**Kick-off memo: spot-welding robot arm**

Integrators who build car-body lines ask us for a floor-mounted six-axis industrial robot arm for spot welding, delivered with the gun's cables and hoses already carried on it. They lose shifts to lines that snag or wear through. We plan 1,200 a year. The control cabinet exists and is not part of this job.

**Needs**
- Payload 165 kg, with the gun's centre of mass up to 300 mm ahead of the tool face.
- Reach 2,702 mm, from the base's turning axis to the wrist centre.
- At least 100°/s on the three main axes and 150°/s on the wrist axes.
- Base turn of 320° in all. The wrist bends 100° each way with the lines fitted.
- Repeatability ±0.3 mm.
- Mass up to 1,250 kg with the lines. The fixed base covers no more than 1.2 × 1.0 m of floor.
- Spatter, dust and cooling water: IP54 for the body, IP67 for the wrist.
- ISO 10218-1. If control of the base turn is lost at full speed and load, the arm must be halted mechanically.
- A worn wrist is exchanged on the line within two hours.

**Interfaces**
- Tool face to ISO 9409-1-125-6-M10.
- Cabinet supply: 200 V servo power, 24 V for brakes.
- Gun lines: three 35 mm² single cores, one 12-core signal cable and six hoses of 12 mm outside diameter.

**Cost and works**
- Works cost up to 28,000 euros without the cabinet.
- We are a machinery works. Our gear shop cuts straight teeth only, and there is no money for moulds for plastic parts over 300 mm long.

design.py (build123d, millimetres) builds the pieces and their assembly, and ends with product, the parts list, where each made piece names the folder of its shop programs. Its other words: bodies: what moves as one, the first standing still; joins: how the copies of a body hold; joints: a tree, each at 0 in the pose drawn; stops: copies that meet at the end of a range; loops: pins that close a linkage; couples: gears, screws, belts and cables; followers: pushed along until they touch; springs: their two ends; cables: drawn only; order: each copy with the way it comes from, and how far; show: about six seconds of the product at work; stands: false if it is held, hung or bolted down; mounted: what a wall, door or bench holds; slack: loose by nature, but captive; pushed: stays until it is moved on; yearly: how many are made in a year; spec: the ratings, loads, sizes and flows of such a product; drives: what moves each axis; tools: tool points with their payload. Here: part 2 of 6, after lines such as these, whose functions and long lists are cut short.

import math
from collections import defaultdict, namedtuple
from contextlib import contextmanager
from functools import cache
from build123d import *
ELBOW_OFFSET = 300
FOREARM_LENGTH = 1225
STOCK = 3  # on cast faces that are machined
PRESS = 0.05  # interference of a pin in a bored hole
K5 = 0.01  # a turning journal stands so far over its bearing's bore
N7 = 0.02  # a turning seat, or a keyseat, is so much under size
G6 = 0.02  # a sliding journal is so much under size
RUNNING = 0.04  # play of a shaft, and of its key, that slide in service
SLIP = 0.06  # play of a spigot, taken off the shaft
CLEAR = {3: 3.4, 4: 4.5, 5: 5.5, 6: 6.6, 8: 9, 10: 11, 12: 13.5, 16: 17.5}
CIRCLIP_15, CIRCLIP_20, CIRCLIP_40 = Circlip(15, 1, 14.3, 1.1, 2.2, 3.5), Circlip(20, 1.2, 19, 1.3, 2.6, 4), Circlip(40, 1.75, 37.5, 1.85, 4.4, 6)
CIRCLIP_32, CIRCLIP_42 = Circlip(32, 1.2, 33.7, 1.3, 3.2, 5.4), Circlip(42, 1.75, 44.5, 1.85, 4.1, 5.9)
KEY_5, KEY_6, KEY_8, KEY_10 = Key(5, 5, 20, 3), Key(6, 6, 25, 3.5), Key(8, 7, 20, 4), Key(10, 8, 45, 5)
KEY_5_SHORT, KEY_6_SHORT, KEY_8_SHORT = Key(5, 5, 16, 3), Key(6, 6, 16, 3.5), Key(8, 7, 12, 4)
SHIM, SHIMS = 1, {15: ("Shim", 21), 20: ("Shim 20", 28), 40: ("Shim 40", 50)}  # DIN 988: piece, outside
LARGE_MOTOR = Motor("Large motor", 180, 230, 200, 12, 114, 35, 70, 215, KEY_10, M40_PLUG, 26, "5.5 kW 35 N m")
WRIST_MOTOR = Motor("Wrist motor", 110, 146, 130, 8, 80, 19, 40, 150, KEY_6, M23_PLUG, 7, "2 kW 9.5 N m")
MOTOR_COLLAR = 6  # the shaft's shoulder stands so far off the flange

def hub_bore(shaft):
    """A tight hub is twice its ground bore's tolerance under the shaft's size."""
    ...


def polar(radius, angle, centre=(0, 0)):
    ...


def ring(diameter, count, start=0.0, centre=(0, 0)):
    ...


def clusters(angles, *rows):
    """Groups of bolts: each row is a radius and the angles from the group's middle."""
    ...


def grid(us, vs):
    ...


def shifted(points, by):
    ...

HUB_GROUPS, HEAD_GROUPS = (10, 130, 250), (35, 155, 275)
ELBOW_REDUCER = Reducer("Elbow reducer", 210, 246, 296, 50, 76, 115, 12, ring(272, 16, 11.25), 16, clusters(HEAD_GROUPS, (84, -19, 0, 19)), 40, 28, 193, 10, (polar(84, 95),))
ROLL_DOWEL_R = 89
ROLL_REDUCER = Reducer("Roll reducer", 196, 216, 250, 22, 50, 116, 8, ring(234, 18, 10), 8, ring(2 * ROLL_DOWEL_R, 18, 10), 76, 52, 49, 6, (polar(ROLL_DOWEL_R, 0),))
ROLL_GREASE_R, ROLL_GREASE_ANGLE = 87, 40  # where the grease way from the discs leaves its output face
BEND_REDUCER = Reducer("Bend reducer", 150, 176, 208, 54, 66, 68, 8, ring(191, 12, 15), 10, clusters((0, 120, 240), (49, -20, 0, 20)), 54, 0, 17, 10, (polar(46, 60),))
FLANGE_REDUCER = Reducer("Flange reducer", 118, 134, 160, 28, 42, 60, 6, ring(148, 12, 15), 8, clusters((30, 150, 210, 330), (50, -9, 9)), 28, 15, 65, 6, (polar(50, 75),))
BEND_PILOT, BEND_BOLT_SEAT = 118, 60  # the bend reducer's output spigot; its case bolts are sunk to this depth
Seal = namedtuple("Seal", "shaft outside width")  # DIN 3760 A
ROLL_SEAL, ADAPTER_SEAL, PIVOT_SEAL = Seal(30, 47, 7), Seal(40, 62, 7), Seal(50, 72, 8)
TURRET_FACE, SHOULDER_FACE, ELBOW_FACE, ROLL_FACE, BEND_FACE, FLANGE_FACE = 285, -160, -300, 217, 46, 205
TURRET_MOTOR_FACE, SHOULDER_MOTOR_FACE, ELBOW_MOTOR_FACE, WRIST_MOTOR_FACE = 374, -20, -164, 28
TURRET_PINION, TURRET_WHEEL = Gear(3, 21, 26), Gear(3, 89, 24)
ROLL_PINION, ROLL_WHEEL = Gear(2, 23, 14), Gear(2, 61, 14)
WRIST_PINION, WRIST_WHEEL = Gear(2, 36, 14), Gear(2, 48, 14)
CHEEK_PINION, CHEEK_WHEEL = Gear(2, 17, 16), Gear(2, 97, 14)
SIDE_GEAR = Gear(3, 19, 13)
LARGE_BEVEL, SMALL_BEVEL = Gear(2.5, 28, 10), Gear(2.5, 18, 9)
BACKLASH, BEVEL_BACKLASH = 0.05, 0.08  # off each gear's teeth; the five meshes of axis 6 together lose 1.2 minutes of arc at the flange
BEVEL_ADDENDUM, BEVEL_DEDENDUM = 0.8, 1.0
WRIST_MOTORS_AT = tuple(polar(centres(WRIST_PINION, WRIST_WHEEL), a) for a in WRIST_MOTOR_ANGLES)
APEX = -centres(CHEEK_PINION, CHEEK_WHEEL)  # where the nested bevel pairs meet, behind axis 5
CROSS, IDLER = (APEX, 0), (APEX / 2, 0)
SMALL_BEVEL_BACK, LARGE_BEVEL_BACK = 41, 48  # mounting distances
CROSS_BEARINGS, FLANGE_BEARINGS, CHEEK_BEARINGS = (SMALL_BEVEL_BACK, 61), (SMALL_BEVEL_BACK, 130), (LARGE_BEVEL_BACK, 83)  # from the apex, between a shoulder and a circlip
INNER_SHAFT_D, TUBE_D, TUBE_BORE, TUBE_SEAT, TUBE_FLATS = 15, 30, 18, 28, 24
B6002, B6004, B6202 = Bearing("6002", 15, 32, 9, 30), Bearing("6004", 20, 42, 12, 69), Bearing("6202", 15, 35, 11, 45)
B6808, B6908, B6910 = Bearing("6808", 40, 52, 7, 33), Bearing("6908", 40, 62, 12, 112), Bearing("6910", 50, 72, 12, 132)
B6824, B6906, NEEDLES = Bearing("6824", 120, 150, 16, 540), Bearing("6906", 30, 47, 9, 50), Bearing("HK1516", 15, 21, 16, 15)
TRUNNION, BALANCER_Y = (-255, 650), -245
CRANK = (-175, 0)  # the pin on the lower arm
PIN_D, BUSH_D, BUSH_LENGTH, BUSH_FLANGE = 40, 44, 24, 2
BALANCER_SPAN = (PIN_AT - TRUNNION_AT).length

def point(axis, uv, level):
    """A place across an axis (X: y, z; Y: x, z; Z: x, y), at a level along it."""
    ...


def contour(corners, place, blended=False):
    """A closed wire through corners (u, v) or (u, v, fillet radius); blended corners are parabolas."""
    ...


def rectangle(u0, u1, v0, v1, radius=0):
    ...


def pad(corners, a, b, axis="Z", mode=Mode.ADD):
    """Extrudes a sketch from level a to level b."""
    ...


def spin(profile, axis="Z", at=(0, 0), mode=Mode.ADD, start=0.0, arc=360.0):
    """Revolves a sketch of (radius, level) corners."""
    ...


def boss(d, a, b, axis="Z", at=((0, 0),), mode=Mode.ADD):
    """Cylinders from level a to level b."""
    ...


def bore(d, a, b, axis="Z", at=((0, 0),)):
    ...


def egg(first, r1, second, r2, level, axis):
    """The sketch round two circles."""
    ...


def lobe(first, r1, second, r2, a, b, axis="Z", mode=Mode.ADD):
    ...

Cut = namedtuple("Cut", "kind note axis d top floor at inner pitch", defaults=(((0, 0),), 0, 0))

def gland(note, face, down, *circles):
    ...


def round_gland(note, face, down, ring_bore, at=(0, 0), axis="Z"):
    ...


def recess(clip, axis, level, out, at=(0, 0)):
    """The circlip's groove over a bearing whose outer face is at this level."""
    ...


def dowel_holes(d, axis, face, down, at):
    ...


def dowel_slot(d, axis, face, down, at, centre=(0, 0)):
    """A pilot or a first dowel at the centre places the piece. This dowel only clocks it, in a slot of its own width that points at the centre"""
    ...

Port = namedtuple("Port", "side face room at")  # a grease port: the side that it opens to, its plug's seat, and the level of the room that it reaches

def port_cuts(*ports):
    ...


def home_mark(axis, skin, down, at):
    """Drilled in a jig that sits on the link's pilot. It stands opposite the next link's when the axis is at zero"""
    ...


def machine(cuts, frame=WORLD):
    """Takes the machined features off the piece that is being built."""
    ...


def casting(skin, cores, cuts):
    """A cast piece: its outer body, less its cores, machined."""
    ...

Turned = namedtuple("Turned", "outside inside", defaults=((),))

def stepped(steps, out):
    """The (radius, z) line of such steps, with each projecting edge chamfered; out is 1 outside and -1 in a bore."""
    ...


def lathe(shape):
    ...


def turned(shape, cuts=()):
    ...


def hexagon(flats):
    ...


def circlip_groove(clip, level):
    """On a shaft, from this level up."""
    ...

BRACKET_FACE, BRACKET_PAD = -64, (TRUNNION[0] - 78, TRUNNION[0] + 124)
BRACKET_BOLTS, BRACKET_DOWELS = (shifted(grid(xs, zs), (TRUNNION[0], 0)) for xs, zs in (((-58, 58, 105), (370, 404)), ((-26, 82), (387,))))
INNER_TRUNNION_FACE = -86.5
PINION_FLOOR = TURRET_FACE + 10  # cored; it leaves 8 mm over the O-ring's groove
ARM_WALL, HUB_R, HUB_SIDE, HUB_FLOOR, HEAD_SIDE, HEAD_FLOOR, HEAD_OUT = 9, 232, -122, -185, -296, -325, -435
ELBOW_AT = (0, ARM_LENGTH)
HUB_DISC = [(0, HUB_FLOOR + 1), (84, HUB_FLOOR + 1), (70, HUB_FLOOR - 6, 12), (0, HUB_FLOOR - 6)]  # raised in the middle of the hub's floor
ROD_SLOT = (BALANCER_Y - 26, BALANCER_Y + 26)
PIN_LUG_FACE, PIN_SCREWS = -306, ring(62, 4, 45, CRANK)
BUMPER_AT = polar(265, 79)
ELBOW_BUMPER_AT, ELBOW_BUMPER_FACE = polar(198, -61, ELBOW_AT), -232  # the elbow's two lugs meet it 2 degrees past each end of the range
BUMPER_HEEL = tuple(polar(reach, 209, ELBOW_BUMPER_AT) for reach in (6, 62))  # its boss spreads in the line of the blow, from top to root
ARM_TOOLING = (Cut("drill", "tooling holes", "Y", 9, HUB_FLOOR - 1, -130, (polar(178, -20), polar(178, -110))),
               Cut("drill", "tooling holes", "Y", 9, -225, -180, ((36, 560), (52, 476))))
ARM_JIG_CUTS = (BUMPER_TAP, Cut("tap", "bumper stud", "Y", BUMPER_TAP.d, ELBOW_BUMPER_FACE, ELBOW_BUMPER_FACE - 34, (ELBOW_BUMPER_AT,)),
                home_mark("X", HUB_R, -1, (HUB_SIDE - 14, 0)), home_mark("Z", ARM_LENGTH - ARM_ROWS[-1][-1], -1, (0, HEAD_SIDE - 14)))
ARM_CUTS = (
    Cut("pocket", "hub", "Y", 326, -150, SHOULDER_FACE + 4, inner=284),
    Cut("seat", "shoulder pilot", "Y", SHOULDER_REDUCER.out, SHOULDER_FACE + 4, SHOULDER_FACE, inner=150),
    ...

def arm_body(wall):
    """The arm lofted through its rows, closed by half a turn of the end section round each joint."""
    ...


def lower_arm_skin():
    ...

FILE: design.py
@cache
def lower_arm_cores():
    with BuildPart() as kept:
        boss(470, HUB_FLOOR - 1, -100, "Y")  # floors under the two bolt rings
        spin(HUB_DISC, "Y")
        boss(246, HEAD_FLOOR - 2, -280, "Y", (ELBOW_AT,))
        boss(48, HUB_SIDE + 9, HUB_SIDE - 38, "Y", (BUMPER_AT,))
        lobe(ELBOW_BUMPER_AT, 40, polar(110, -61, ELBOW_AT), 50, HEAD_SIDE - 16, -270, "Y")
        lobe(ELBOW_BUMPER_AT, 36, BUMPER_HEEL[1], 30, HEAD_SIDE - 16, -270, "Y")
        lobe(CRANK, 39, (-62, 0), 24, -345, -180, "Y")
        lobe(polar(30, 214), 11, polar(228, 214), 11, -345, -180, "Y")  # spoke from the ear to the rim
    with BuildPart() as room:
        add(arm_body(ARM_WALL), clean=False)
        add(kept.part, mode=Mode.SUBTRACT, clean=False)
    with BuildPart() as windows:
        spin(rectangle(40, 206, HUB_FLOOR - 1, -480), "Y", start=-140, arc=152)  # the open front of the hub
        pad([(45, 0), (62, 40, 60), (134, 172, 14), (200, 58, 30), (200, 0)], HUB_FLOOR - 1, -480, "Y")
        bore(124, -350, -298, "Y")
        spin(HUB_DISC, "Y", mode=Mode.SUBTRACT)
        for angle in HUB_GROUPS[::2]:  # beads round the bolt groups
            spin([(148, HUB_FLOOR), (149, HUB_FLOOR - 8, 2), (157, HUB_FLOOR - 8, 2), (158, HUB_FLOOR)], "Y", mode=Mode.SUBTRACT, start=angle - 23, arc=56)
        lobe(polar(124, 146), 33, polar(120, 122), 33, -240, -480, "Y")  # over the third group of bolts
        lobe(polar(124, 124), 27, (14, 168), 27, -260, -480, "Y")
        lobe((36, 545), 40, (52, 490), 40, -360, -480, "Y")  # core hole in the outer side
        for angle in HEAD_GROUPS:  # over the elbow bolts
            lobe(polar(84, angle - 19, ELBOW_AT), 19, polar(84, angle + 19, ELBOW_AT), 19, -380, -480, "Y")
        spin([(0, -80), (190, -80), (189, -136, 3), (168, -136, 3), (166, -150), (142, -150), (142, SHOULDER_FACE + STOCK), (78, SHOULDER_FACE + STOCK), (74, -170, 4), (0, -170)], "Y")  # room for the reducer
        spin([(0, -260), (54, -260), (50, -312, 4), (0, -312)], "Y", ELBOW_AT)
    with BuildPart() as slot:  # the balancer rod swings here, still 6 mm clear when the bumper acts at 78 degrees
        pad([(-300, -220), (-118, -220), (-142, -50, 20), (-128, -24, 30), (-128, 24, 30), (-150, 60, 20), (-196, 280), (-300, 280)], *ROD_SLOT, "Y")
        boss(34, -480, -198, "Y", (CRANK,))
    return [room.part, windows.part, slot.part]


@cache
def make_lower_arm():
    return casting(lower_arm_skin(), lower_arm_cores(), (*ARM_TOOLING, *ARM_CUTS, *ARM_JIG_CUTS))


# ================================================================ elbow housing
FOREARM_AXIS = (0, ELBOW_OFFSET)
ELBOW_SEAT, ROLL_SEAT, PLATE_SEAT = ELBOW_FACE + ELBOW_REDUCER.back, ROLL_FACE - ROLL_REDUCER.back, WRIST_MOTOR_FACE + 20
GEAR_ROOM_D, PLATE_SCREWS = 200, clusters((30, 150, 270), (138, -22, 22))
TOP_PAD, TOP_PAD_SCREWS = 462, grid((100, 150), (-30, 30))
SIDE_PAD, SIDE_PAD_SCREWS = -158, grid((178,), (176, 214))
SPARE_BOSS, SPARE_BOSS_FACE = (176, 142), 142
GEAR_CASE_WALL = 106  # its front, inside the column
COLUMN_ROWS = ((-35, -60, 86, -140, 74), (50, -72, 150, -136, 98), (135, 30, 200, -134, 126), (215, 82, 203, -152, 152), (300, 82, 184, -156, 156), (372, 84, 164, -112, 112))  # z, x from and to, y from and to
ELBOW_CUTS = (
    Cut("face", "reducer flange", "Y", 304, ELBOW_SEAT - STOCK, ELBOW_SEAT, inner=240),
    Cut("seat", "elbow reducer pilot", "Y", ELBOW_REDUCER.body, ELBOW_SEAT, -192, inner=240),
    Cut("tap", "elbow reducer bolts", "Y", 12, ELBOW_SEAT, ELBOW_SEAT + 28, ELBOW_REDUCER.bolts),
    Cut("flat", "side pad", "Y", 20, SIDE_PAD - STOCK, SIDE_PAD, ((146, 154), (208, 236))),
    Cut("tap", "side pad screws", "Y", 8, SIDE_PAD, SIDE_PAD + 15, SIDE_PAD_SCREWS),
    Cut("pocket", "roll reducer flange", "X", 254, ROLL_SEAT + STOCK, ROLL_SEAT, (FOREARM_AXIS,), 210),
    Cut("seat", "roll reducer pilot", "X", ROLL_REDUCER.body, ROLL_SEAT, 132, (FOREARM_AXIS,), 194),
    Cut("tap", "roll reducer bolts", "X", 8, ROLL_SEAT, ROLL_SEAT - 20, shifted(ROLL_REDUCER.bolts, FOREARM_AXIS)),
    Cut("pocket", "motor plate face", "X", 300, PLATE_SEAT - STOCK, PLATE_SEAT, (FOREARM_AXIS,), 194),
    Cut("seat", "motor plate pilot", "X", GEAR_ROOM_D, PLATE_SEAT, PLATE_SEAT + 5, (FOREARM_AXIS,), 194),
    Cut("tap", "motor plate screws", "X", 8, PLATE_SEAT, PLATE_SEAT + 18, shifted(PLATE_SCREWS, FOREARM_AXIS)),
    Cut("flat", "equipment pads", "Z", 0, TOP_PAD + STOCK, TOP_PAD, ((80, -50), (170, 50))),
    Cut("tap", "equipment holes", "Z", 8, TOP_PAD, TOP_PAD - 14, TOP_PAD_SCREWS),
)
ROLL_MARK = -20
ELBOW_PORT = -ELBOW_REDUCER.length - 8.5  # the two grease pipes of axis 3, behind its output face
ELBOW_JIG_CUTS = (*(Cut("drill", "grease pipes", "X", 18, s * 150, s * 122, ((ELBOW_FACE - ELBOW_PORT, 0),)) for s in (1, -1)),
                  home_mark("Z", 150, -1, (0, ELBOW_SEAT + 8)), home_mark("Y", 158, -1, (150, ELBOW_OFFSET + ROLL_MARK)))
# The lug of the upward stop is a buttress that runs out into the flange, 34 x 140 at its root. The drive's peak, 49 kN, loads it with 30 MPa, and it yields at over 250 kN
UP_STOP, UP_STOP_SIDES = [(-108, -98), (-137, -57.6, 12), (-206, -69, 6), (-216, -28, 30), (-118, 87), (-100, 0)], (-222, -188)


def column(wall):
    loft([Face(contour(rectangle(x0 + wall, x1 - wall, y0 + wall, y1 - wall, 30 - wall), lambda c: Vector(c[0], c[1], z))) for z, x0, x1, y0, y1 in COLUMN_ROWS])


@cache
def elbow_housing_skin():
    with BuildPart() as skin:
        column(0)
        spin([(0, ELBOW_SEAT - STOCK), (150, ELBOW_SEAT - STOCK), (148, -152, 12), (114, -142, 12), (108, 96, 5), (0, 96)], "Y")
        spin([(0, PLATE_SEAT - STOCK), (148, PLATE_SEAT - STOCK), (149, 112, 60), (135, ROLL_SEAT + STOCK, 4), (0, ROLL_SEAT + STOCK)], "X", FOREARM_AXIS)
        pad([(-100, 70), (-36, 250, 80), (62, 348, 60), (108, 350, 8), (108, 80)], -180, -164, "Y")  # wing that shields the wrist motors
        pad(rectangle(84, 106, 100, 348, 4), -170, -100, "Y")
        pad([(70, 150), (176, 150, 5), (172, 122, 5), (120, 70), (70, 70)], -214, -190, "Y")  # lug of the downward stop
        pad(UP_STOP, *UP_STOP_SIDES, "Y")
        pad(rectangle(72, 171, 128, 148, 4), -195, -118, "Y")
        pad(rectangle(86, 164, -44, 44, 14), 410, TOP_PAD + STOCK)
        pad(rectangle(152, 200, 160, 230, 10), SIDE_PAD - STOCK, -95, "Y")
        spin([(0, 112), (19, 112), (16, SPARE_BOSS_FACE, 4), (0, SPARE_BOSS_FACE)], "Y", SPARE_BOSS)  # spare boss on the far side
    return skin.part


@cache
def elbow_housing_cores():
    with BuildPart() as cores:
        column(16)
        spin([(0, -30), (168, -30), (168, GEAR_CASE_WALL, 8), (112, GEAR_CASE_WALL), (112, 128), (136, 138), (136, 250), (0, 250)], "X", FOREARM_AXIS, Mode.SUBTRACT)  # walls of the gear case
        pad([(-170, 212), (-116, 212, 10), (-70, 176), (70, 176), (116, 212, 10), (170, 212), (170, 380), (-170, 380)], 0, 250, "X", Mode.SUBTRACT)
        for a, b in ((-150, -70), (10, 150)):  # the tunnel's wall, but for a core window
            bore(226, a, b, "Y")
        spin([(0, -270), (120, -270), (120, -198), (126, -194), (126, -158, 3), (98, -154, 4), (98, 140), (0, 140)], "Y")  # tunnel of the elbow motor
        spin([(0, 0), (153, 0), (152, PLATE_SEAT - STOCK), (97, PLATE_SEAT - STOCK), (97, 58), (120, 59, 6), (118, 92, 8), (110, 98), (110, 130), (105, 135), (105, ROLL_SEAT + STOCK), (128, ROLL_SEAT + STOCK), (129, 250), (0, 250)], "X", FOREARM_AXIS)
        pad([(250, 200), (206, 200), (ROLL_SEAT + STOCK + 1, 330), (ROLL_SEAT + STOCK + 1, 380), (250, 380)], -170, 170, "Y")
        boss(82, WRIST_MOTOR_FACE, ROLL_FACE - ROLL_REDUCER.length, "X", shifted(WRIST_MOTORS_AT, FOREARM_AXIS))  # rooms of the three pinions
    return cores.solids()


@cache
def make_elbow_housing():
    return casting(elbow_housing_skin(), elbow_housing_cores(), ELBOW_CUTS + ELBOW_JIG_CUTS)


# ================================================================ forearm
FOREARM_ROOT, FOREARM_END, FOREARM_FLANGE = ROLL_FACE - FOREARM_LENGTH, -262, 17
ADAPTER_PILOT, ADAPTER_BOLTS, ADAPTER_DOWELS = 154, ring(172, 16, 11.25), (polar(86, 0),)
FOREARM_GLANDS = round_gland("reducer's O-ring", FOREARM_ROOT, 1, 150, axis="X"), round_gland("grease way's O-ring", FOREARM_ROOT, 1, 9, (ROLL_GREASE_R, 0), "X")
ROLL_OUTLET = Port("+Y", 103, ROLL_GREASE_R + 1, ((FOREARM_ROOT + 9, 0),))  # grease goes in at the wrist motor plate, through the roll reducer, and out here
FOREARM_JIG_CUTS = (home_mark("Y", 102, -1, (FOREARM_ROOT + 6, ROLL_MARK)),)
# Two pads at the collar take a user's cable clamps, and the tube has two more threads on the far side.
CLAMP_PADS, CLAMP_PAD_X, CLAMP_PAD_FACE = Rot(-30, 0, 0), -372, 95
CLAMP_PAD_CUTS = (*(Cut("tap", "clamp pads", "Y", 6, s * CLAMP_PAD_FACE, s * (CLAMP_PAD_FACE - 10), grid((CLAMP_PAD_X,), (-12, 12))) for s in (1, -1)),
                  Cut("tap", "clamp threads", "Y", 5, 72, 66, grid((-510,), (-12, 12))))
FOREARM_CUTS = (
    Cut("face", "root", "X", 214, FOREARM_ROOT - 6, FOREARM_ROOT - 3, inner=136),
    Cut("seat", "reducer pilot", "X", ROLL_REDUCER.out, FOREARM_ROOT - 3, FOREARM_ROOT, inner=136),
    Cut("drill", "reducer bolts", "X", CLEAR[8], FOREARM_ROOT, FOREARM_ROOT + FOREARM_FLANGE + 3, ROLL_REDUCER.screws),
    Cut("under", "bolt heads", "X", 214, FOREARM_ROOT + FOREARM_FLANGE, FOREARM_ROOT + FOREARM_FLANGE + 6, inner=163),
    Cut("face", "collar", "X", 194, FOREARM_END + STOCK, FOREARM_END, inner=148),
    Cut("seat", "wrist pilot", "X", ADAPTER_PILOT, FOREARM_END, FOREARM_END - 8, inner=148),
    Cut("tap", "wrist bolts", "X", 8, FOREARM_END, FOREARM_END - 21, ADAPTER_BOLTS),
    dowel_slot(6, "X", FOREARM_END, -1, *ADAPTER_DOWELS),
    dowel_slot(ROLL_REDUCER.dowel, "X", FOREARM_ROOT, 1, polar(ROLL_DOWEL_R, -ROLL_GREASE_ANGLE)),
    Cut("drill", "grease way", "X", 5, FOREARM_ROOT, ROLL_OUTLET.at[0][0], ((ROLL_GREASE_R, 0),)),
    *port_cuts(ROLL_OUTLET),
    *FOREARM_GLANDS,
)


@cache
def forearm_skin():
    flange = FOREARM_ROOT + FOREARM_FLANGE + 2
    with BuildPart() as skin:
        spin([(0, FOREARM_ROOT - 6), (104, FOREARM_ROOT - 6), (104, flange), (81, flange), (80, -790, 30), (77, -775, 30), (70, -405, 30), (94, -368, 30), (94, FOREARM_END + STOCK), (0, FOREARM_END + STOCK)], "X")
        clamp_pad = Face(contour(rectangle(CLAMP_PAD_X - 14, CLAMP_PAD_X + 14, -26, 26, 10), lambda c: point("Y", c, -CLAMP_PAD_FACE)))
        add(CLAMP_PADS * Solid.extrude(clamp_pad, (0, 2 * CLAMP_PAD_FACE, 0)))
    return skin.part


@cache
def forearm_cores():
    with BuildPart() as cores:
        spin([(0, FOREARM_ROOT - 70), (68, FOREARM_ROOT - 70), (68, -800), (59, -398, 30), (80, -362, 20), (78, -310, 20), (74, -290, 10), (74, FOREARM_END + 70), (0, FOREARM_END + 70)], "X")
    return cores.solids()


@cache
def make_forearm():
    with BuildPart() as forearm:
        add(casting(forearm_skin(), forearm_cores(), FOREARM_CUTS + FOREARM_JIG_CUTS), clean=False)
        machine(CLAMP_PAD_CUTS, CLAMP_PADS)
    return forearm.part


# ================================================================ wrist body, covers and head
WRIST_ROOT, WRIST_FLANGE, WRIST_PILOT, WRIST_BOLTS, WRIST_DOWELS = -234, 18, 78, ring(132, 12, 15), (polar(66, 0),)
CHEEK_R, CHEEK_FACE, CHEEK_FLOOR, CHEEK_SCREWS = 142, 132, 114, ring(260, 8, 22.5)
SIDE_INNER, SIDE_FLOOR, SIDE_FACE, SIDE_R, SIDE_TIP_R = -52, -74, -90, 72, 50
SIDE_SCREW_WAYS = (35, 105, -35, -105, 100, -100, 180)  # from each screw to the cover's rim
SIDE_SCREWS = (*(polar(60, a) for a in SIDE_SCREW_WAYS[:4]), (APEX + 40, 50), (APEX + 40, -50), (APEX - 44, 0))
BEND_SEAT = BEND_FACE + BEND_REDUCER.front
PIVOT_FLANGE, PIVOT_SCREWS = 82, tuple(polar(36, a) for a in (45, 110, -45, -110))
FORK_ROWS = ((-206, -42, 42, 42, 30), (-182, -52, 52, 47.5, 29), (-152, -74, 82, 47.5, 12), (-104, -80, 96, 47.5, 12))  # x, y from and to, half the height, corner
# Grease goes in at each cover's plug, and out under that cover's room; the bevel gears' barrel has an inlet and an outlet of its own
WRIST_BODY_PORTS = (Port("-Z", 3 - CHEEK_R, -105, ((0, 118),)), Port("-Z", -59, -32, ((IDLER[0], -80),)), Port("-Z", -47, -40, grid((APEX,), (-16, 16))))
WRIST_BODY_MARK = home_mark("Z", -97, 1, (0, 62))
WRIST_BODY_CUTS = (
    Cut("face", "root", "X", 158, WRIST_ROOT - STOCK, WRIST_ROOT, inner=72),
    Cut("seat", "adapter pilot", "X", WRIST_PILOT, WRIST_ROOT, -206, inner=72),
    Cut("tap", "wrist bolts", "X", 8, WRIST_ROOT, WRIST_ROOT + WRIST_FLANGE + 3, WRIST_BOLTS),
    dowel_slot(6, "X", WRIST_ROOT, 1, *WRIST_DOWELS),
    Cut("face", "round cover face", "Y", 2 * CHEEK_R + 6, CHEEK_FACE + STOCK, CHEEK_FACE, inner=210),
    Cut("pocket", "reducer flange", "Y", BEND_REDUCER.flange + 2, BEND_SEAT + STOCK, BEND_SEAT, inner=170),
    Cut("seat", "reducer pilot", "Y", BEND_REDUCER.body, BEND_SEAT, 50, inner=128),
    Cut("seat", "pinion bearings", "Y", B6004.outside, CHEEK_FACE, LARGE_BEVEL_BACK, (CROSS,), 36),
    recess(CIRCLIP_42, "Y", CHEEK_BEARINGS[1] + B6004.width, 1, CROSS),
    Cut("tap", "reducer bolts", "Y", BEND_REDUCER.bolt, BEND_SEAT, BEND_SEAT - 16, BEND_REDUCER.bolts),
    Cut("tap", "round cover screws", "Y", 6, CHEEK_FACE, CHEEK_FACE - 14, CHEEK_SCREWS),
    Cut("flat", "oval cover face", "Y", 0, SIDE_FACE - STOCK, SIDE_FACE, ((APEX - 56, -76), (76, 76))),
    Cut("slot", "gear room", "Y", 66, SIDE_FACE, SIDE_FLOOR, (CROSS, (0, 0))),
    Cut("pocket", "pivot flange", "Y", PIVOT_FLANGE + 1, SIDE_FACE, SIDE_FLOOR + 6, inner=44),
    Cut("seat", "pivot", "Y", B6910.bore, SIDE_FLOOR + 6, SIDE_INNER + 1, inner=44),
    Cut("pocket", "way to the bevel gears", "Y", 27, SIDE_FLOOR, -37, (CROSS,)),
    Cut("seat", "cross shaft bearings", "Y", B6002.outside, SIDE_FLOOR, -SMALL_BEVEL_BACK, (CROSS,), 27),
    recess(CIRCLIP_32, "Y", CROSS_BEARINGS[1] + B6002.width, -1, CROSS),
    Cut("seat", "idler pin", "Y", 12, SIDE_FLOOR, SIDE_FLOOR + 16, (IDLER,)),
    Cut("tap", "pivot screws", "Y", 4, SIDE_FLOOR + 6, SIDE_FLOOR + 16, PIVOT_SCREWS),
    Cut("tap", "oval cover screws", "Y", 5, SIDE_FACE, SIDE_FACE + 11, SIDE_SCREWS),
    *port_cuts(*WRIST_BODY_PORTS),
)


@cache
def wrist_body_skin():
    with BuildPart() as skin:
        spin([(0, WRIST_ROOT - STOCK), (76, WRIST_ROOT - STOCK), (76, WRIST_ROOT + WRIST_FLANGE), (55, WRIST_ROOT + WRIST_FLANGE, 4), (47, -170, 60), (46.5, APEX - 10), (0, APEX - 10)], "X")
        spin([(0, -60), (43, -60), (46, -44, 20), (46, 104, 6), (27.5, 106), (0, 106)], "Y", CROSS)  # barrel round the bevel gears
        lobe(CROSS, 44, (0, 0), 87, 53, 80, "Y")
        spin([(0, 51), (96, 51, 6), (99, 76, 5), (119, 77, 6), (121, 99, 4), (CHEEK_R, 100, 3), (CHEEK_R, CHEEK_FACE + STOCK), (0, CHEEK_FACE + STOCK)], "Y")
        boss(13, 92, 104, "Y", [at for at in ring(260, 16) if at[0] > APEX])  # ring of bosses behind the cover's flange
        lobe(CROSS, SIDE_TIP_R, (0, 0), SIDE_R, SIDE_FACE - STOCK, SIDE_INNER, "Y")
        loft([Face(contour(rectangle(y0, y1, -half, half, r), lambda c: point("X", c, x))) for x, y0, y1, half, r in FORK_ROWS], ruled=True)
    return skin.part


@cache
def wrist_body_cores():
    with BuildPart() as cores:
        spin([(0, -280), (36, -280), (36, -212), (39.5, -208), (39.5, APEX), (0, APEX)], "X")
        spin([(0, -38), (40, -38, 6), (40, 43, 4), (18, 43), (18, 170), (0, 170)], "Y", CROSS)
        spin([(0, 30), (64, 30), (64, 53), (85, 53), (85, BEND_SEAT + STOCK), (106, BEND_SEAT + STOCK), (107, 170), (0, 170)], "Y")
        boss(44, -140, 40, "Y")
    return cores.solids()


@cache
def make_wrist_body():
    return casting(wrist_body_skin(), wrist_body_cores(), (*WRIST_BODY_CUTS, WRIST_BODY_MARK))


SHAFT_END_ROOM = 29  # in the covers, over a gear's hub and circlip
ROUND_COVER_PLUG, ROUND_COVER_HOLLOW = (0, 40), ((0, 9), (86, 9, 4), (90, -STOCK))
ROUND_COVER_GLAND = gland("O-ring", 0, 1, (*CROSS, 24.3), (0, 0, 110))
ROUND_COVER_CUTS = (
    Cut("face", "joint face", "Z", 2 * CHEEK_R + 6, -STOCK, 0, inner=176),
    ROUND_COVER_GLAND,
    Cut("pocket", "room for the shaft's end", "Z", SHAFT_END_ROOM, 0, 5, (CROSS,)),
    Cut("drill", "screw holes", "Z", CLEAR[6], 0, 11, CHEEK_SCREWS),
    Cut("spot", "screw heads", "Z", 11, 11, 4, CHEEK_SCREWS),
    Cut("spot", "grease plug face", "Z", 18, 20, 17, (ROUND_COVER_PLUG,)),
    Cut("tap", "grease port", "Z", 10, 17, 6, (ROUND_COVER_PLUG,), pitch=1),
)


@cache
def round_cover_skin():
    with BuildPart() as skin:
        spin([*ROUND_COVER_HOLLOW, (CHEEK_R, -STOCK), (CHEEK_R - 0.5, 10, 4), (104, 10, 3), (99, 18, 4), (14, 18), (12, 21), (0, 21)])
    return skin.part


@cache
def make_round_cover():
    return casting(round_cover_skin(), (), ROUND_COVER_CUTS)


OVAL_COVER_PLUG, OVAL_COVER_TOP = (0, -25), 11
OVAL_COVER_GLAND = gland("O-ring", 0, 1, (*CROSS, 36.5), (0, 0, 46))
OVAL_COVER_CUTS = (
    Cut("flat", "joint face", "Z", 0, -STOCK, 0, ((APEX - 56, -76), (76, 76))),
    OVAL_COVER_GLAND,
    Cut("pocket", "room for the shafts' ends", "Z", SHAFT_END_ROOM, 0, 6, (CROSS, (0, 0))),
    Cut("drill", "screw holes", "Z", CLEAR[5], 0, OVAL_COVER_TOP + 1, SIDE_SCREWS),
    *(Cut("slot", "notch for a screw head", "Z", 11, OVAL_COVER_TOP + 1, 3.5, (at, polar(14, way, at))) for at, way in zip(SIDE_SCREWS, SIDE_SCREW_WAYS)),
    Cut("spot", "grease plug face", "Z", 18, OVAL_COVER_TOP + 1, OVAL_COVER_TOP - 1, (OVAL_COVER_PLUG,)),
    Cut("tap", "grease port", "Z", 10, OVAL_COVER_TOP - 1, -2, (OVAL_COVER_PLUG,), pitch=1),
)


@cache
def oval_cover_skin():
    with BuildPart() as skin:
        loft([egg(CROSS, SIDE_TIP_R + grow, (0, 0), SIDE_R + grow, z, "Z") for grow, z in ((1, -STOCK), (0.6, OVAL_COVER_TOP - 3), (-2.5, OVAL_COVER_TOP))], ruled=True)
    return skin.part


@cache
def make_oval_cover():
    return casting(oval_cover_skin(), (), OVAL_COVER_CUTS)


HEAD_PLATE, FLANGE_SEAT, HEAD_PIVOT_FACE = 126, FLANGE_FACE - FLANGE_REDUCER.back, -50
SUPPORT_BEARING = -HEAD_PIVOT_FACE - PIVOT_SEAL.width - B6910.width
# Grease goes in at the bevel gears, through the shaft's open bearings to the flange reducer, and out behind that.
WRIST_HEAD_PORTS = (Port("-Z", -59, -33, ((0, 0),)), Port("-Y", -81, -56, ((136, 0),)))
WRIST_HEAD_MARKS = (home_mark("Z", -62, 1, (0, 40)), home_mark("Z", -80, 1, (155, 0)))
WRIST_HEAD_CUTS = (
    Cut("face", "reducer flange", "X", 166, FLANGE_SEAT + STOCK, FLANGE_SEAT, inner=128),
    Cut("seat", "reducer pilot", "X", FLANGE_REDUCER.body, FLANGE_SEAT, 143, inner=27),
    Cut("seat", "shaft bearings", "X", B6002.outside, 143, SMALL_BEVEL_BACK, inner=27),
    recess(CIRCLIP_32, "X", FLANGE_BEARINGS[1] + B6002.width, 1),
    Cut("face", "hub", "Y", 134, BEND_FACE + 6, BEND_FACE + 3),
    Cut("seat", "bend reducer pilot", "Y", BEND_PILOT, BEND_FACE + 3, BEND_FACE),
    Cut("tap", "bend reducer bolts", "Y", 10, BEND_FACE, BEND_FACE - 17, BEND_REDUCER.screws),
    dowel_slot(BEND_REDUCER.dowel, "Y", BEND_FACE, -1, *BEND_REDUCER.dowels),
    Cut("face", "hub", "Y", 134, HEAD_PIVOT_FACE - STOCK, HEAD_PIVOT_FACE, inner=66),
    Cut("seat", "support bearing and seal", "Y", B6910.outside - N7, HEAD_PIVOT_FACE, -SUPPORT_BEARING, inner=66),
    Cut("tap", "flange reducer bolts", "X", 6, FLANGE_SEAT, FLANGE_SEAT - 14, FLANGE_REDUCER.bolts),
    Cut("tap", "equipment holes", "X", 6, HEAD_PLATE + 12, HEAD_PLATE - 2, grid((-61, 61), (-61, 61))),
    *port_cuts(*WRIST_HEAD_PORTS),
)


@cache
def wrist_head_skin():
    with BuildPart() as skin:
        boss(124, HEAD_PIVOT_FACE - STOCK, BEND_FACE + 6, "Y")
        pad(rectangle(-48, 47, -35, 35, 12), 0, HEAD_PLATE + 2, "X")
        pad(rectangle(-72, 72, -72, 72, 18), HEAD_PLATE, HEAD_PLATE + 12, "X")
        pad(rectangle(-50, 49, -46, 46, 12), HEAD_PLATE - 18, HEAD_PLATE - 10, "X")  # rib round the neck
        boss(18, WRIST_HEAD_PORTS[1].face - 2, -60, "Y", WRIST_HEAD_PORTS[1].at)
        spin([(0, HEAD_PLATE + 4), (70, HEAD_PLATE + 4), (80, 142, 6), (80, FLANGE_SEAT + STOCK), (0, FLANGE_SEAT + STOCK)], "X")
    return skin.part


@cache
def wrist_head_cores():
    with BuildPart() as cores:
        spin([(0, -100), (33.5, -100), (33.5, 27, 4), (0, 27)], "Y")
        spin([(0, 0), (13.5, 0), (13.5, 50), (18, 58), (18, 122), (13.5, 130), (13.5, 146), (64, 146), (64, 210), (0, 210)], "X")  # relieved between the two bearings
        boss(24, 132, 150, "X", ((-50, 0),))  # way to the grease outlet
    return cores.solids()


@cache
def make_wrist_head():
    return casting(wrist_head_skin(), wrist_head_cores(), WRIST_HEAD_CUTS + WRIST_HEAD_MARKS)


# ================================================================ balancer
BARREL_R, BARREL_BACK, BARREL_MOUTH, BARREL_PAD, BARREL_BORE = 148, -196, 70, 156, 244
BARREL_BOLTS = ring(274, 8, 22.5)
BARREL_CUTS = (
    Cut("face", "mouth", "Z", 2 * BARREL_R + 6, BARREL_MOUTH + STOCK, BARREL_MOUTH, inner=238),
    Cut("seat", "head pilot", "Z", BARREL_BORE, BARREL_MOUTH, BARREL_MOUTH - 7, inner=238),
    Cut("tap", "head bolts", "Z", 10, BARREL_MOUTH, BARREL_MOUTH - 22, BARREL_BOLTS),
    *(cut for s in (1, -1) for cut in (
        Cut("face", "trunnion pad", "Y", 96, s * (BARREL_PAD + STOCK), s * BARREL_PAD),
        Cut("seat", "trunnion pin", "Y", PIN_D, s * BARREL_PAD, s * (BARREL_PAD - 28)))),
)


@cache
def balancer_barrel_skin():
    with BuildPart() as skin:
        spin([(0, BARREL_BACK), (BARREL_R, BARREL_BACK + 6, 26), (BARREL_R, BARREL_MOUTH + STOCK), (0, BARREL_MOUTH + STOCK)])
        boss(90, -BARREL_PAD - STOCK, BARREL_PAD + STOCK, "Y")
    return skin.part


@cache
def balancer_barrel_cores():
    with BuildPart() as cores:
        spin([(0, BARREL_BACK + 10), (BARREL_R - 10, BARREL_BACK + 15, 16), (BARREL_R - 10, 24, 10), (119, 42, 6), (119, 130), (0, 130)])
        for s in (1, -1):  # metal behind the trunnion pins
            bore(70, s * 120, s * 160, "Y")
    return cores.solids()


@cache
def make_balancer_barrel():
    return casting(balancer_barrel_skin(), balancer_barrel_cores(), BARREL_CUTS)


OUTER_TRUNNION_FACE = 2 * BALANCER_Y - INNER_TRUNNION_FACE
BRACKET_OUT, BRACKET_FLANGE = OUTER_TRUNNION_FACE - 40, 27
TRUNNION_CAP_SCREWS = ring(76, 6, 0, TRUNNION)
HANGER_FACE, HANGER_SCREWS = OUTER_TRUNNION_FACE - 38, grid((-232, -152), (566,))
BRACKET_CUTS = (
    Cut("flat", "flange", "Y", 0, BRACKET_FACE + STOCK, BRACKET_FACE, ((BRACKET_PAD[0] - 6, 340), (BRACKET_PAD[1] + 6, 426))),
    Cut("drill", "flange bolts", "Y", CLEAR[16], BRACKET_FACE, BRACKET_FACE - BRACKET_FLANGE - 7, BRACKET_BOLTS),
    Cut("back", "bolt heads", "Y", 26, BRACKET_FACE - BRACKET_FLANGE, BRACKET_FACE - BRACKET_FLANGE - 10, BRACKET_BOLTS, CLEAR[16]),
    dowel_holes(16, "Y", BRACKET_FACE, -1, BRACKET_DOWELS[:1]),
    dowel_slot(16, "Y", BRACKET_FACE, -1, BRACKET_DOWELS[1], BRACKET_DOWELS[0]),
    Cut("face", "cap face", "Y", 108, BRACKET_OUT - STOCK, BRACKET_OUT, (TRUNNION,), 38),
    Cut("seat", "trunnion bush", "Y", BUSH_D, BRACKET_OUT, OUTER_TRUNNION_FACE + 1, (TRUNNION,), 38),
    Cut("flat", "hanger pad", "Y", 20, HANGER_FACE - STOCK, HANGER_FACE, ((-256, 544), (-128, 588))),
    Cut("tap", "cap screws", "Y", 6, BRACKET_OUT, BRACKET_OUT + 13, TRUNNION_CAP_SCREWS),
    Cut("tap", "hanger screws", "Y", 8, HANGER_FACE, HANGER_FACE + 16, HANGER_SCREWS),
    Cut("tap", "shipping bracket holes", "Y", 12, HANGER_FACE, HANGER_FACE + 18, grid((-186, -122), (654,))),
)


@cache
def balancer_bracket_skin():
    x, z = TRUNNION
    inner = OUTER_TRUNNION_FACE
    with BuildPart() as skin:
        pad([(-76, 348), (-285, 348, 70), (inner - 34, 490, 70), (inner - 34, z), (inner - 2, z), (inner - 2, 540, 40), (-262, 410, 50), (-76, 410)], x - 40, x + 40, "X")
        fillet([e for e in skin.edges().group_by(Axis.X)[0] + skin.edges().group_by(Axis.X)[-1] if e.center().Y < -77 and e.center().Z < z - 1], 8)
        pad(rectangle(*BRACKET_PAD, 346, 420, 12), BRACKET_FACE + STOCK, BRACKET_FACE - BRACKET_FLANGE - STOCK, "Y")
        spin([(0, inner), (58, inner, 4), (56, BRACKET_OUT + 4, 4), (50, BRACKET_OUT - STOCK), (0, BRACKET_OUT - STOCK)], "Y", TRUNNION)
        pad([(x, 552), (0, 552, 14), (44, 592, 14), (-92, 686, 20), (x, 686)], inner - 1, inner - 17, "Y")  # wing that shields the barrel
        pad([(x + 10, 600), (-104, 600, 10), (-104, 680, 14), (-160, 730, 14), (x + 10, 722, 14)], inner - 3, HANGER_FACE, "Y")
        pad(rectangle(-250, -134, 550, 582, 8), inner - 10, HANGER_FACE - STOCK, "Y")
    return skin.part


@cache
def balancer_bracket_cores():
    with BuildPart() as cores:
        boss(38, OUTER_TRUNNION_FACE + 40, BRACKET_OUT - 40, "Y", (TRUNNION,))
    return cores.solids()


@cache
def make_balancer_bracket():
    return casting(balancer_bracket_skin(), balancer_bracket_cores(), BRACKET_CUTS)


HEAD_FLANGE, SPRING_SEAT, NOSE = 16, 186, 226
WIPER = Seal(PIN_D, 50, 8)
BALANCER_HEAD = Turned(((BARREL_BORE - SLIP, BARREL_MOUTH - 6, BARREL_MOUTH), (2 * BARREL_R, BARREL_MOUTH, BARREL_MOUTH + HEAD_FLANGE + 2), (80, BARREL_MOUTH + HEAD_FLANGE + 2, NOSE)),
                       ((BUSH_D, BARREL_MOUTH - 6, NOSE - WIPER.width), (WIPER.outside, NOSE - WIPER.width, NOSE)))  # a bush at each end of this bore guides the rod
BALANCER_HEAD_CUTS = (Cut("drill", "bolt holes", "Z", CLEAR[10], BARREL_MOUTH, BARREL_MOUTH + HEAD_FLANGE + 3, BARREL_BOLTS),
                      Cut("spot", "bolt heads", "Z", 18, BARREL_MOUTH + HEAD_FLANGE + 6, BARREL_MOUTH + HEAD_FLANGE, BARREL_BOLTS))
ROD_THREAD, ROD_SHOULDER, EYE_LENGTH, PISTON_PLATE, PISTON_STEP = 30, 446, 135, 14, 19
BALANCER_ROD = Turned(((ROD_THREAD, 0, 34), (PIN_D - 0.08, 34, ROD_SHOULDER), (ROD_THREAD, ROD_SHOULDER, ROD_SHOULDER + 38)))
PISTON = Turned(((232, 0, PISTON_PLATE), (176, PISTON_PLATE, PISTON_STEP), (108, PISTON_STEP, 34)), ((ROD_THREAD, 0, 29), (32, 29, 34)))
PISTON_AT = BALANCER_SPAN - EYE_LENGTH - ROD_SHOULDER
Spring = namedtuple("Spring", "wire outer coils free fitted")
# Two nested springs of 84 and 22 N/mm give 17.8 kN and 3.1 kN m with the arm at 76 degrees
BALANCER_SPRING = Spring(24, 228, 4.75, 353, SPRING_SEAT - PISTON_AT - PISTON_PLATE)
INNER_SPRING = Spring(14, 140, 9, 370, SPRING_SEAT - PISTON_AT - PISTON_STEP)
TRUNNION_PIN = Turned(((PIN_D + PRESS, 0, 28), (PIN_D - SLIP, 28, 60)))
BALANCER_PIN = Turned(((PIN_D - 0.04, -108, 0), (78, 0, 8)))
BALANCER_PIN_CUTS = (Cut("drill", "screw holes", "Z", CLEAR[6], 8, -1, shifted(PIN_SCREWS, (-CRANK[0], -CRANK[1]))),)
TRUNNION_CAP = Turned(((BUSH_D - 0.2, -4, 0), (96, 0, 6), (56, 6, 10)))
TRUNNION_CAP_CUTS = (Cut("drill", "screw holes", "Z", CLEAR[6], 6, -1, shifted(TRUNNION_CAP_SCREWS, (-TRUNNION[0], -TRUNNION[1]))),)

@cache
def balancer_head_body(stock):
    """The dome, with stock on the faces that are turned."""
    (spigot, mouth, _), (flange, joint, back), _ = BALANCER_HEAD.outside
    turned_outside = [(spigot / 2 + stock, mouth - stock), (spigot / 2 + stock, joint - stock), (flange / 2 + stock, joint - stock)] if stock else stepped(BALANCER_HEAD.outside, 1)[:5]
    guide = [(BUSH_D / 2 - stock, NOSE + stock), (BUSH_D / 2 - stock, mouth - stock)] if stock else stepped(BALANCER_HEAD.inside, -1)[::-1]
    with BuildPart() as head:
        spin([*turned_outside, (flange / 2 + stock, back), (127, back, 2), (127, SPRING_SEAT + 14, 14), (41, SPRING_SEAT + 14, 6), (40, NOSE + stock),
              *guide, (31, mouth - stock), (36, SPRING_SEAT, 6), (117, SPRING_SEAT, 2.5), (117, mouth - stock)])
    return head.part


@cache
def make_balancer_head():
    return casting(balancer_head_body(0), (), BALANCER_HEAD_CUTS)


@cache
def make_balancer_rod():
    return turned(BALANCER_ROD)


@cache
def make_balancer_piston():
    return turned(PISTON)


def tube(outside, inside, a, b):
    with BuildPart() as piece:
        spin(rectangle(inside / 2, outside / 2, a, b))
    return piece.part


def coil(spring):
    return tube(spring.outer, spring.outer - 2 * spring.wire, 0, spring.fitted)


@cache
def make_balancer_spring():
    return coil(BALANCER_SPRING)


@cache
def make_inner_spring():
    return coil(INNER_SPRING)


@cache
def make_trunnion_pin():
    return turned(TRUNNION_PIN)


@cache
def make_balancer_pin():
    return turned(BALANCER_PIN, BALANCER_PIN_CUTS)


@cache
def make_trunnion_cap():
    return turned(TRUNNION_CAP, TRUNNION_CAP_CUTS)


@cache
def make_rod_end():
    with BuildPart() as end:
        spin([(0, -24), (40, -24, 4), (40, 24, 4), (0, 24)], "Y")
        boss(44, -EYE_LENGTH, 0)
        bore(PIN_D, -30, 30, "Y")
        bore(ROD_THREAD, -EYE_LENGTH, -EYE_LENGTH + 42)
        bore(32, -EYE_LENGTH, -EYE_LENGTH + 5)
    return end.part


@cache
def make_flanged_bush():
    with BuildPart() as bush:
        boss(BUSH_D, -BUSH_LENGTH, 0)
        boss(53, 0, BUSH_FLANGE)
        bore(PIN_D, -BUSH_LENGTH, BUSH_FLANGE)
    return bush.part


WRAPPED_BUSH_BORE = 40  # shaft diameter
WRAPPED_BUSH_OD = 44  # housing bore
WRAPPED_BUSH_L = 40  # length
WRAPPED_BUSH_WALL = 2.0  # wall thickness
WRAPPED_BUSH_CH = 1  # length of the 20 degree lead-in outside


def make_wrapped_bush_bush():
    lead = WRAPPED_BUSH_CH * math.tan(math.radians(20))
    with BuildPart() as bush:
        Cylinder(WRAPPED_BUSH_OD / 2, WRAPPED_BUSH_L, align=(Align.CENTER, Align.CENTER, Align.MIN))
        chamfer(bush.edges().filter_by(GeomType.CIRCLE), WRAPPED_BUSH_CH, lead, reference=bush.faces().filter_by(GeomType.CYLINDER)[0])
        Cylinder(WRAPPED_BUSH_BORE / 2, 3 * WRAPPED_BUSH_L, mode=Mode.SUBTRACT)
        chamfer(bush.edges().filter_by(GeomType.CIRCLE).filter_by(lambda e: abs(e.radius - WRAPPED_BUSH_BORE / 2) < 0.01), 0.2 * WRAPPED_BUSH_WALL)
        with Locations((0, -WRAPPED_BUSH_OD / 2, 0)):
            Box(0.1 + 0.008 * WRAPPED_BUSH_OD, WRAPPED_BUSH_OD, 3 * WRAPPED_BUSH_L, mode=Mode.SUBTRACT)  # the joint
    return bush.part


# ================================================================ gears and shafts
PRESSURE_ANGLE = math.radians(20)
Wheel = namedtuple("Wheel", "gear start blank key holes", defaults=((),))  # teeth from z = start, on a turned blank


def tip(gear):
    return gear.module * (gear.teeth + 2)


def spur(gear, start, bore_d, key, before=(), after=(), sliding=False, holes=()):
    outside = (*before, (tip(gear), start, start + gear.width), *after)
    return Wheel(gear, start, Turned(outside, ((bore_d if sliding else hub_bore(bore_d), outside[0][1], outside[-1][2]),)), key, holes)


def half_tooth(module, teeth, radius, backlash=BACKLASH):
    """Half the angle, in radians, that an involute tooth spans at a radius."""
    pitch = module * teeth / 2
    roll = math.acos(min(pitch * math.cos(PRESSURE_ANGLE) / radius, 1))
    return (math.pi * module / 2 - backlash) / (2 * pitch) + math.tan(PRESSURE_ANGLE) - PRESSURE_ANGLE - math.tan(roll) + roll


def keyway_top(bore_d, key):
    return round(bore_d / 2 - key.sunk + key.height + 0.3, 1)


def keyway(bore_d, key, a, b):
    pad(rectangle(0, keyway_top(bore_d, key), -key.width / 2, key.width / 2), a, b, mode=Mode.SUBTRACT)


def keyseat(shaft_d, key, middle):
    half = (key.length - key.width) / 2
    return Cut("slot", "keyseat", "X", key.width - N7, shaft_d / 2 + 0.5, shaft_d / 2 - key.sunk, ((0, middle - half), (0, middle + half)))


def hobbed(wheel):
    m, count, width = wheel.gear
    pitch = m * count / 2
    root, flank = pitch - 1.25 * m, max(pitch - 0.85 * m, pitch * math.cos(PRESSURE_ANGLE) + 0.02)
    gap = lambda r: 180 / count - math.degrees(half_tooth(m, count, r))
    side = [(root, math.degrees(0.15 * m / pitch)), ((2 * root + flank) / 3, 0.8 * gap(flank)), *((r, gap(r)) for r in (flank, pitch, pitch + m))]
    flanks = [[[point("Z", polar(r, 360 * (k + 0.5) / count + s * t), wheel.start) for r, t in side] for s in (-1, 1)] for k in range(count)]
    edges = []
    for (a, b), (following, _) in zip(flanks, flanks[1:] + flanks[:1]):
        edges += [Edge.make_three_point_arc(*a[:1:-1]), Edge.make_three_point_arc(*a[2::-1]), Edge.make_line(a[0], b[0]), Edge.make_three_point_arc(*b[:3]), Edge.make_three_point_arc(*b[2:]), Edge.make_line(b[4], following[4])]
    with BuildPart() as gear:
        lathe(wheel.blank._replace(outside=tuple((min(d, 2 * root - 0.4), z0, z1) for d, z0, z1 in wheel.blank.outside)))
        if wheel.key:
            d, z0, z1 = wheel.blank.inside[0]
            keyway(d, wheel.key, z0, z1)
        extrude(Face(Wire(edges), [Wire.make_circle(root - 0.9, Plane.XY.offset(wheel.start))]), width, dir=(0, 0, 1), clean=False)
        machine(wheel.holes)
    return gear.part


FLANGE_PLANE, BEND_PLANE, ROLL_PLANE, TURRET_PLANE = 53, 69, 85, PINION_FLOOR + 5  # where each pair's teeth begin
SIDE_PLANE, CHEEK_PLANE, CHEEK_HUB = 1 - SIDE_FLOOR, CHEEK_FLOOR + 2, CHEEK_FACE + 6
SIDE_HUB, PINION_HUB, SMALL_HUB_D = SIDE_PLANE + 17, CHEEK_PLANE + 17, 26
BEND_KEY = BEND_FACE - (CHEEK_PLANE + CHEEK_HUB) / 2


def motor_pinion(gear, start, motor, hub):
    return spur(gear, start, motor.shaft, motor.key, ((hub, MOTOR_COLLAR, start),))


TURRET_PINION_WHEEL = motor_pinion(TURRET_PINION, TURRET_MOTOR_FACE - TURRET_PLANE - TURRET_WHEEL.width - 1, LARGE_MOTOR, 54)
TURRET_CENTRE_WHEEL = spur(TURRET_WHEEL, TURRET_PLANE, 130, KEY_8)
ROLL_PINION_WHEEL = motor_pinion(ROLL_PINION, ROLL_PLANE - WRIST_MOTOR_FACE, WRIST_MOTOR, 32)
BEND_PINION_WHEEL = motor_pinion(WRIST_PINION, BEND_PLANE - WRIST_MOTOR_FACE, WRIST_MOTOR, 32)
FLANGE_PINION_WHEEL = motor_pinion(WRIST_PINION, FLANGE_PLANE - WRIST_MOTOR_FACE, WRIST_MOTOR, 32)
ROLL_CENTRE_WHEEL = spur(ROLL_WHEEL, ROLL_PLANE, 72, KEY_8_SHORT)
# These two gears stay in the elbow, each on its own bearing. The long shafts slide in them as the forearm warms, and come out with the wrist.
TUBE_BEARING, INNER_BEARING, HEX_LENGTH = ROLL_PLANE + 18, PLATE_SEAT + 3 - B6906.width, 20
TUBE_HUB_END = TUBE_BEARING + B6808.width + 2
TUBE_WHEEL = Wheel(WRIST_WHEEL, BEND_PLANE, Turned(
    ((tip(WRIST_WHEEL), BEND_PLANE, BEND_PLANE + WRIST_WHEEL.width), (43, BEND_PLANE + WRIST_WHEEL.width, TUBE_BEARING), (B6808.bore + K5, TUBE_BEARING, TUBE_HUB_END)),
    ((TUBE_FLATS - 1, BEND_PLANE, BEND_PLANE + HEX_LENGTH), (TUBE_SEAT, BEND_PLANE + HEX_LENGTH, TUBE_HUB_END))), None)
INNER_WHEEL = spur(WRIST_WHEEL, FLANGE_PLANE, INNER_SHAFT_D, KEY_5._replace(width=KEY_5.width + RUNNING),
                   ((B6906.bore + K5, INNER_BEARING, INNER_BEARING + B6906.width), (34, INNER_BEARING + B6906.width, FLANGE_PLANE)), sliding=True)
# The cheek gear is tight: a bridge puller takes it off by two threads, and a key reaches the reducer's output bolts through two holes.
CHEEK_GEAR_HOLES = (Cut("tap", "puller threads", "Z", 8, CHEEK_PLANE + CHEEK_WHEEL.width, CHEEK_PLANE - 3, ring(70, 2, 90)),
                    Cut("jig", "access holes", "Z", 18, CHEEK_PLANE + CHEEK_WHEEL.width, CHEEK_PLANE - 1, ring(2 * math.hypot(*BEND_REDUCER.screws[0]), 2)))
CHEEK_GEAR_WHEEL = spur(CHEEK_WHEEL, CHEEK_PLANE, 25, KEY_8, after=((42, CHEEK_PLANE + CHEEK_WHEEL.width, CHEEK_HUB),), holes=CHEEK_GEAR_HOLES)
# The cheek pinion, the side gears and the sun of axis 6 slide on by hand, each between a shoulder or spacer and a circlip. At the peak of 19 N m their keys bear 115 MPa at most.
CHEEK_PINION_WHEEL = spur(CHEEK_PINION, CHEEK_PLANE - 1, INNER_SHAFT_D, KEY_5_SHORT, after=((SMALL_HUB_D, CHEEK_PLANE - 1 + CHEEK_PINION.width, PINION_HUB),), sliding=True)
SIDE_GEAR_HOLES = (Cut("tap", "puller threads", "Z", 4, SIDE_PLANE + SIDE_GEAR.width, SIDE_PLANE - 2, ring(33, 2, 90)),)
SIDE_WHEEL = spur(SIDE_GEAR, SIDE_PLANE, INNER_SHAFT_D, KEY_5_SHORT, after=((SMALL_HUB_D, SIDE_PLANE + SIDE_GEAR.width, SIDE_HUB),), sliding=True, holes=SIDE_GEAR_HOLES)
GEAR_GAP = SIDE_PLANE - CROSS_BEARINGS[1] - B6002.width
GEAR_SPACER = Turned(((20, 0, GEAR_GAP),), ((INNER_SHAFT_D + 0.1, 0, GEAR_GAP),))  # from a bearing's inner ring to the gear
FLANGE_SUN = (FLANGE_BEARINGS[1] + B6002.width + GEAR_GAP, 176)
IDLER_BEARING = SIDE_PLANE + 1
IDLER_WHEEL = Wheel(SIDE_GEAR, SIDE_PLANE, Turned(SIDE_WHEEL.blank.outside[:1], ((B6002.outside - N7, SIDE_PLANE, IDLER_BEARING + B6002.width), (28, IDLER_BEARING + B6002.width, SIDE_PLANE + SIDE_GEAR.width))), None)


@cache
def make_turret_pinion():
    return hobbed(TURRET_PINION_WHEEL)


@cache
def make_turret_centre_gear():
    return hobbed(TURRET_CENTRE_WHEEL)


@cache
def make_roll_pinion():
    return hobbed(ROLL_PINION_WHEEL)


@cache
def make_bend_pinion():
    return hobbed(BEND_PINION_WHEEL)


@cache
def make_flange_pinion():
    return hobbed(FLANGE_PINION_WHEEL)


@cache
def make_roll_centre_gear():
    return hobbed(ROLL_CENTRE_WHEEL)


@cache
def make_tube_shaft_gear():
    with BuildPart() as gear:
        add(hobbed(TUBE_WHEEL))
        pad(hexagon(TUBE_FLATS), BEND_PLANE, BEND_PLANE + HEX_LENGTH, mode=Mode.SUBTRACT)
    return gear.part


@cache
def make_inner_shaft_gear():
    return hobbed(INNER_WHEEL)


@cache
def make_cheek_gear():
    return hobbed(CHEEK_GEAR_WHEEL)


@cache
def make_side_gear():
    return hobbed(SIDE_WHEEL)


@cache
def make_idler_gear():
    return hobbed(IDLER_WHEEL)


@cache
def make_cheek_pinion():
    return hobbed(CHEEK_PINION_WHEEL)


# Mitre gears have their apex at the origin and their hub toward +z. The teeth push each back on a shim, which is picked to set the mesh, and that on a bearing's inner ring.
# The keyed ones slide on by hand, and a circlip at the toe holds them.
Bevel = namedtuple("Bevel", "gear hub inside key")
ADAPTER_BEARINGS, DRIVING_HEX, DRIVING_END = (55, 95), (SMALL_BEVEL_BACK + B6202.width, 92), 122
DRIVING_CIRCLIP = ADAPTER_BEARINGS[1] + B6908.width
SMALL_MITRE = Bevel(SMALL_BEVEL, ((26, SMALL_BEVEL_BACK - SHIM),), ((INNER_SHAFT_D, SMALL_BEVEL_BACK - SHIM),), KEY_5)
DRIVEN_MITRE = Bevel(LARGE_BEVEL, ((40, 41), (35, LARGE_BEVEL_BACK - SHIM)), ((B6004.bore, LARGE_BEVEL_BACK - SHIM),), KEY_6_SHORT)
DRIVING_MITRE = Bevel(LARGE_BEVEL, ((46, ADAPTER_BEARINGS[0] - SHIM), (B6908.bore + K5, DRIVING_END)),
                      ((B6202.outside - N7, DRIVING_HEX[0]), (TUBE_FLATS - 1, DRIVING_HEX[1]), (hub_bore(TUBE_SEAT - G6), DRIVING_END)), None)


def on_cone(gear, height, share):
    """Radius and z at a height over the pitch cone (in modules), at a share of the way from the apex to the heel."""
    pitch, lift = gear.module * gear.teeth / 2, height * gear.module / math.sqrt(2)
    return share * (pitch + lift), share * (pitch - lift)


def toe(gear):
    return 1 - gear.width / (gear.module * gear.teeth / math.sqrt(2))


def mitre_flank(gear, height, side=1):
    """A point at the heel on the flank of the gap that lies on +x; the tooth form is that of the back cone."""
    teeth = gear.teeth * math.sqrt(2)
    radius = gear.module * (teeth / 2 + height)
    r, z = on_cone(gear, height, 1)
    half_gap = radius * (math.pi / teeth - half_tooth(gear.module, teeth, radius, BEVEL_BACKLASH))
    return Vector(*polar(r, side * math.degrees(half_gap / r)), z)


def mitre_blank(bevel):
    """Outer and inner line of the turned blank."""
    gear = bevel.gear
    outside = [on_cone(gear, BEVEL_ADDENDUM, toe(gear)), on_cone(gear, BEVEL_ADDENDUM, 1), on_cone(gear, -1.6, 1)]
    ranged = lambda steps, z: [(d, z0, z1) for (d, z1), z0 in zip(steps, (z, *(end for _, end in steps)))]
    hub = ranged(bevel.hub, outside[-1][1])
    return outside + [(hub[0][0] / 2, hub[0][1])] + stepped(hub, 1)[2:], stepped(ranged(bevel.inside, outside[0][1]), -1)


def mitre(bevel):
    gear, sections = bevel.gear, []
    for share in (toe(gear) - 0.2, 1.1):
        a, b = ([mitre_flank(gear, h, s) * share for h in (-BEVEL_DEDENDUM, 0, 1)] for s in (1, -1))
        sections.append(Wire([Edge.make_three_point_arc(*a), Edge.make_line(a[2], b[2]), Edge.make_three_point_arc(*b[::-1]), Edge.make_line(b[0], a[0])]))
    space = Solid.make_loft(sections, ruled=True)
    outside, inside = mitre_blank(bevel)
    with BuildPart() as wheel:
        spin(outside + inside[::-1])
        if bevel.key:
            keyway(bevel.inside[-1][0], bevel.key, 0, bevel.inside[-1][1])
        add([space.moved(Rot(0, 0, 360 * (k + 0.5) / gear.teeth)) for k in range(gear.teeth)], mode=Mode.SUBTRACT, clean=False)
    return wheel.part


@cache
def make_small_bevel_gear():
    return mitre(SMALL_MITRE)


@cache
def make_driven_bevel_gear():
    return mitre(DRIVEN_MITRE)


@cache
def make_driving_bevel_gear():
    with BuildPart() as gear:
        add(mitre(DRIVING_MITRE), clean=False)
        pad(hexagon(TUBE_FLATS), *DRIVING_HEX, mode=Mode.SUBTRACT)
        circlip_groove(CIRCLIP_40, DRIVING_CIRCLIP)
    return gear.part


SMALL_TOE, LARGE_TOE = (math.floor(10 * on_cone(gear, BEVEL_ADDENDUM, toe(gear))[1]) / 10 for gear in (SMALL_BEVEL, LARGE_BEVEL))
PAST_GEAR = 3  # a shaft's end, with the circlip's groove
CHEEK_KEY, BEVEL_KEY, SIDE_KEY, FLANGE_KEY, PINION_KEY = 37, 28, (SIDE_PLANE + SIDE_HUB) / 2, sum(FLANGE_SUN) / 2, (CHEEK_PINION_WHEEL.start + PINION_HUB) / 2
BevelShaft = namedtuple("BevelShaft", "blank bearing levels clip toe hub keys")  # hub: where the spur gear ends; keys: size, the shaft's diameter there, and the middle


def bevel_shaft(size, levels, clip, toe_level, hub, keys, neck=()):
    seat, collar = levels[0] - SHIM, levels[0] + size.width
    steps = ((size.bore - G6, toe_level - PAST_GEAR, seat), (size.bore + K5, seat, collar), (size.bore + 5, collar, levels[1]), (size.bore + K5, levels[1], levels[1] + size.width), *neck)
    return BevelShaft(Turned((*steps, (INNER_SHAFT_D - G6, steps[-1][2], hub + PAST_GEAR))), size, levels, clip, toe_level, hub, keys)


def shaft_grooves(size):
    return (size.clip, size.toe - size.clip.slot), (CIRCLIP_15, size.hub)


def keyseats(keys):
    return tuple(keyseat(d, key, z) for key, d, z in keys)


CROSS_SHAFT = bevel_shaft(B6002, CROSS_BEARINGS, CIRCLIP_15, SMALL_TOE, SIDE_HUB, ((KEY_5, INNER_SHAFT_D, BEVEL_KEY), (KEY_5_SHORT, INNER_SHAFT_D, SIDE_KEY)))
FLANGE_SHAFT = bevel_shaft(B6002, FLANGE_BEARINGS, CIRCLIP_15, SMALL_TOE, FLANGE_SUN[1], ((KEY_5, INNER_SHAFT_D, BEVEL_KEY), (KEY_5, INNER_SHAFT_D, FLANGE_KEY)))
CHEEK_NECK = (18, CHEEK_BEARINGS[1] + B6004.width, CHEEK_PINION_WHEEL.start)  # the bend reducer's flange passes it
CHEEK_SHAFT = bevel_shaft(B6004, CHEEK_BEARINGS, CIRCLIP_20, LARGE_TOE, PINION_HUB, ((KEY_6_SHORT, B6004.bore, CHEEK_KEY), (KEY_5_SHORT, INNER_SHAFT_D, PINION_KEY)), (CHEEK_NECK,))
FAR_APEX = FOREARM_LENGTH + APEX  # the long shafts are measured from axis 3
INNER_SHAFT_ENDS = (INNER_BEARING + 2, FAR_APEX - SMALL_TOE + PAST_GEAR)
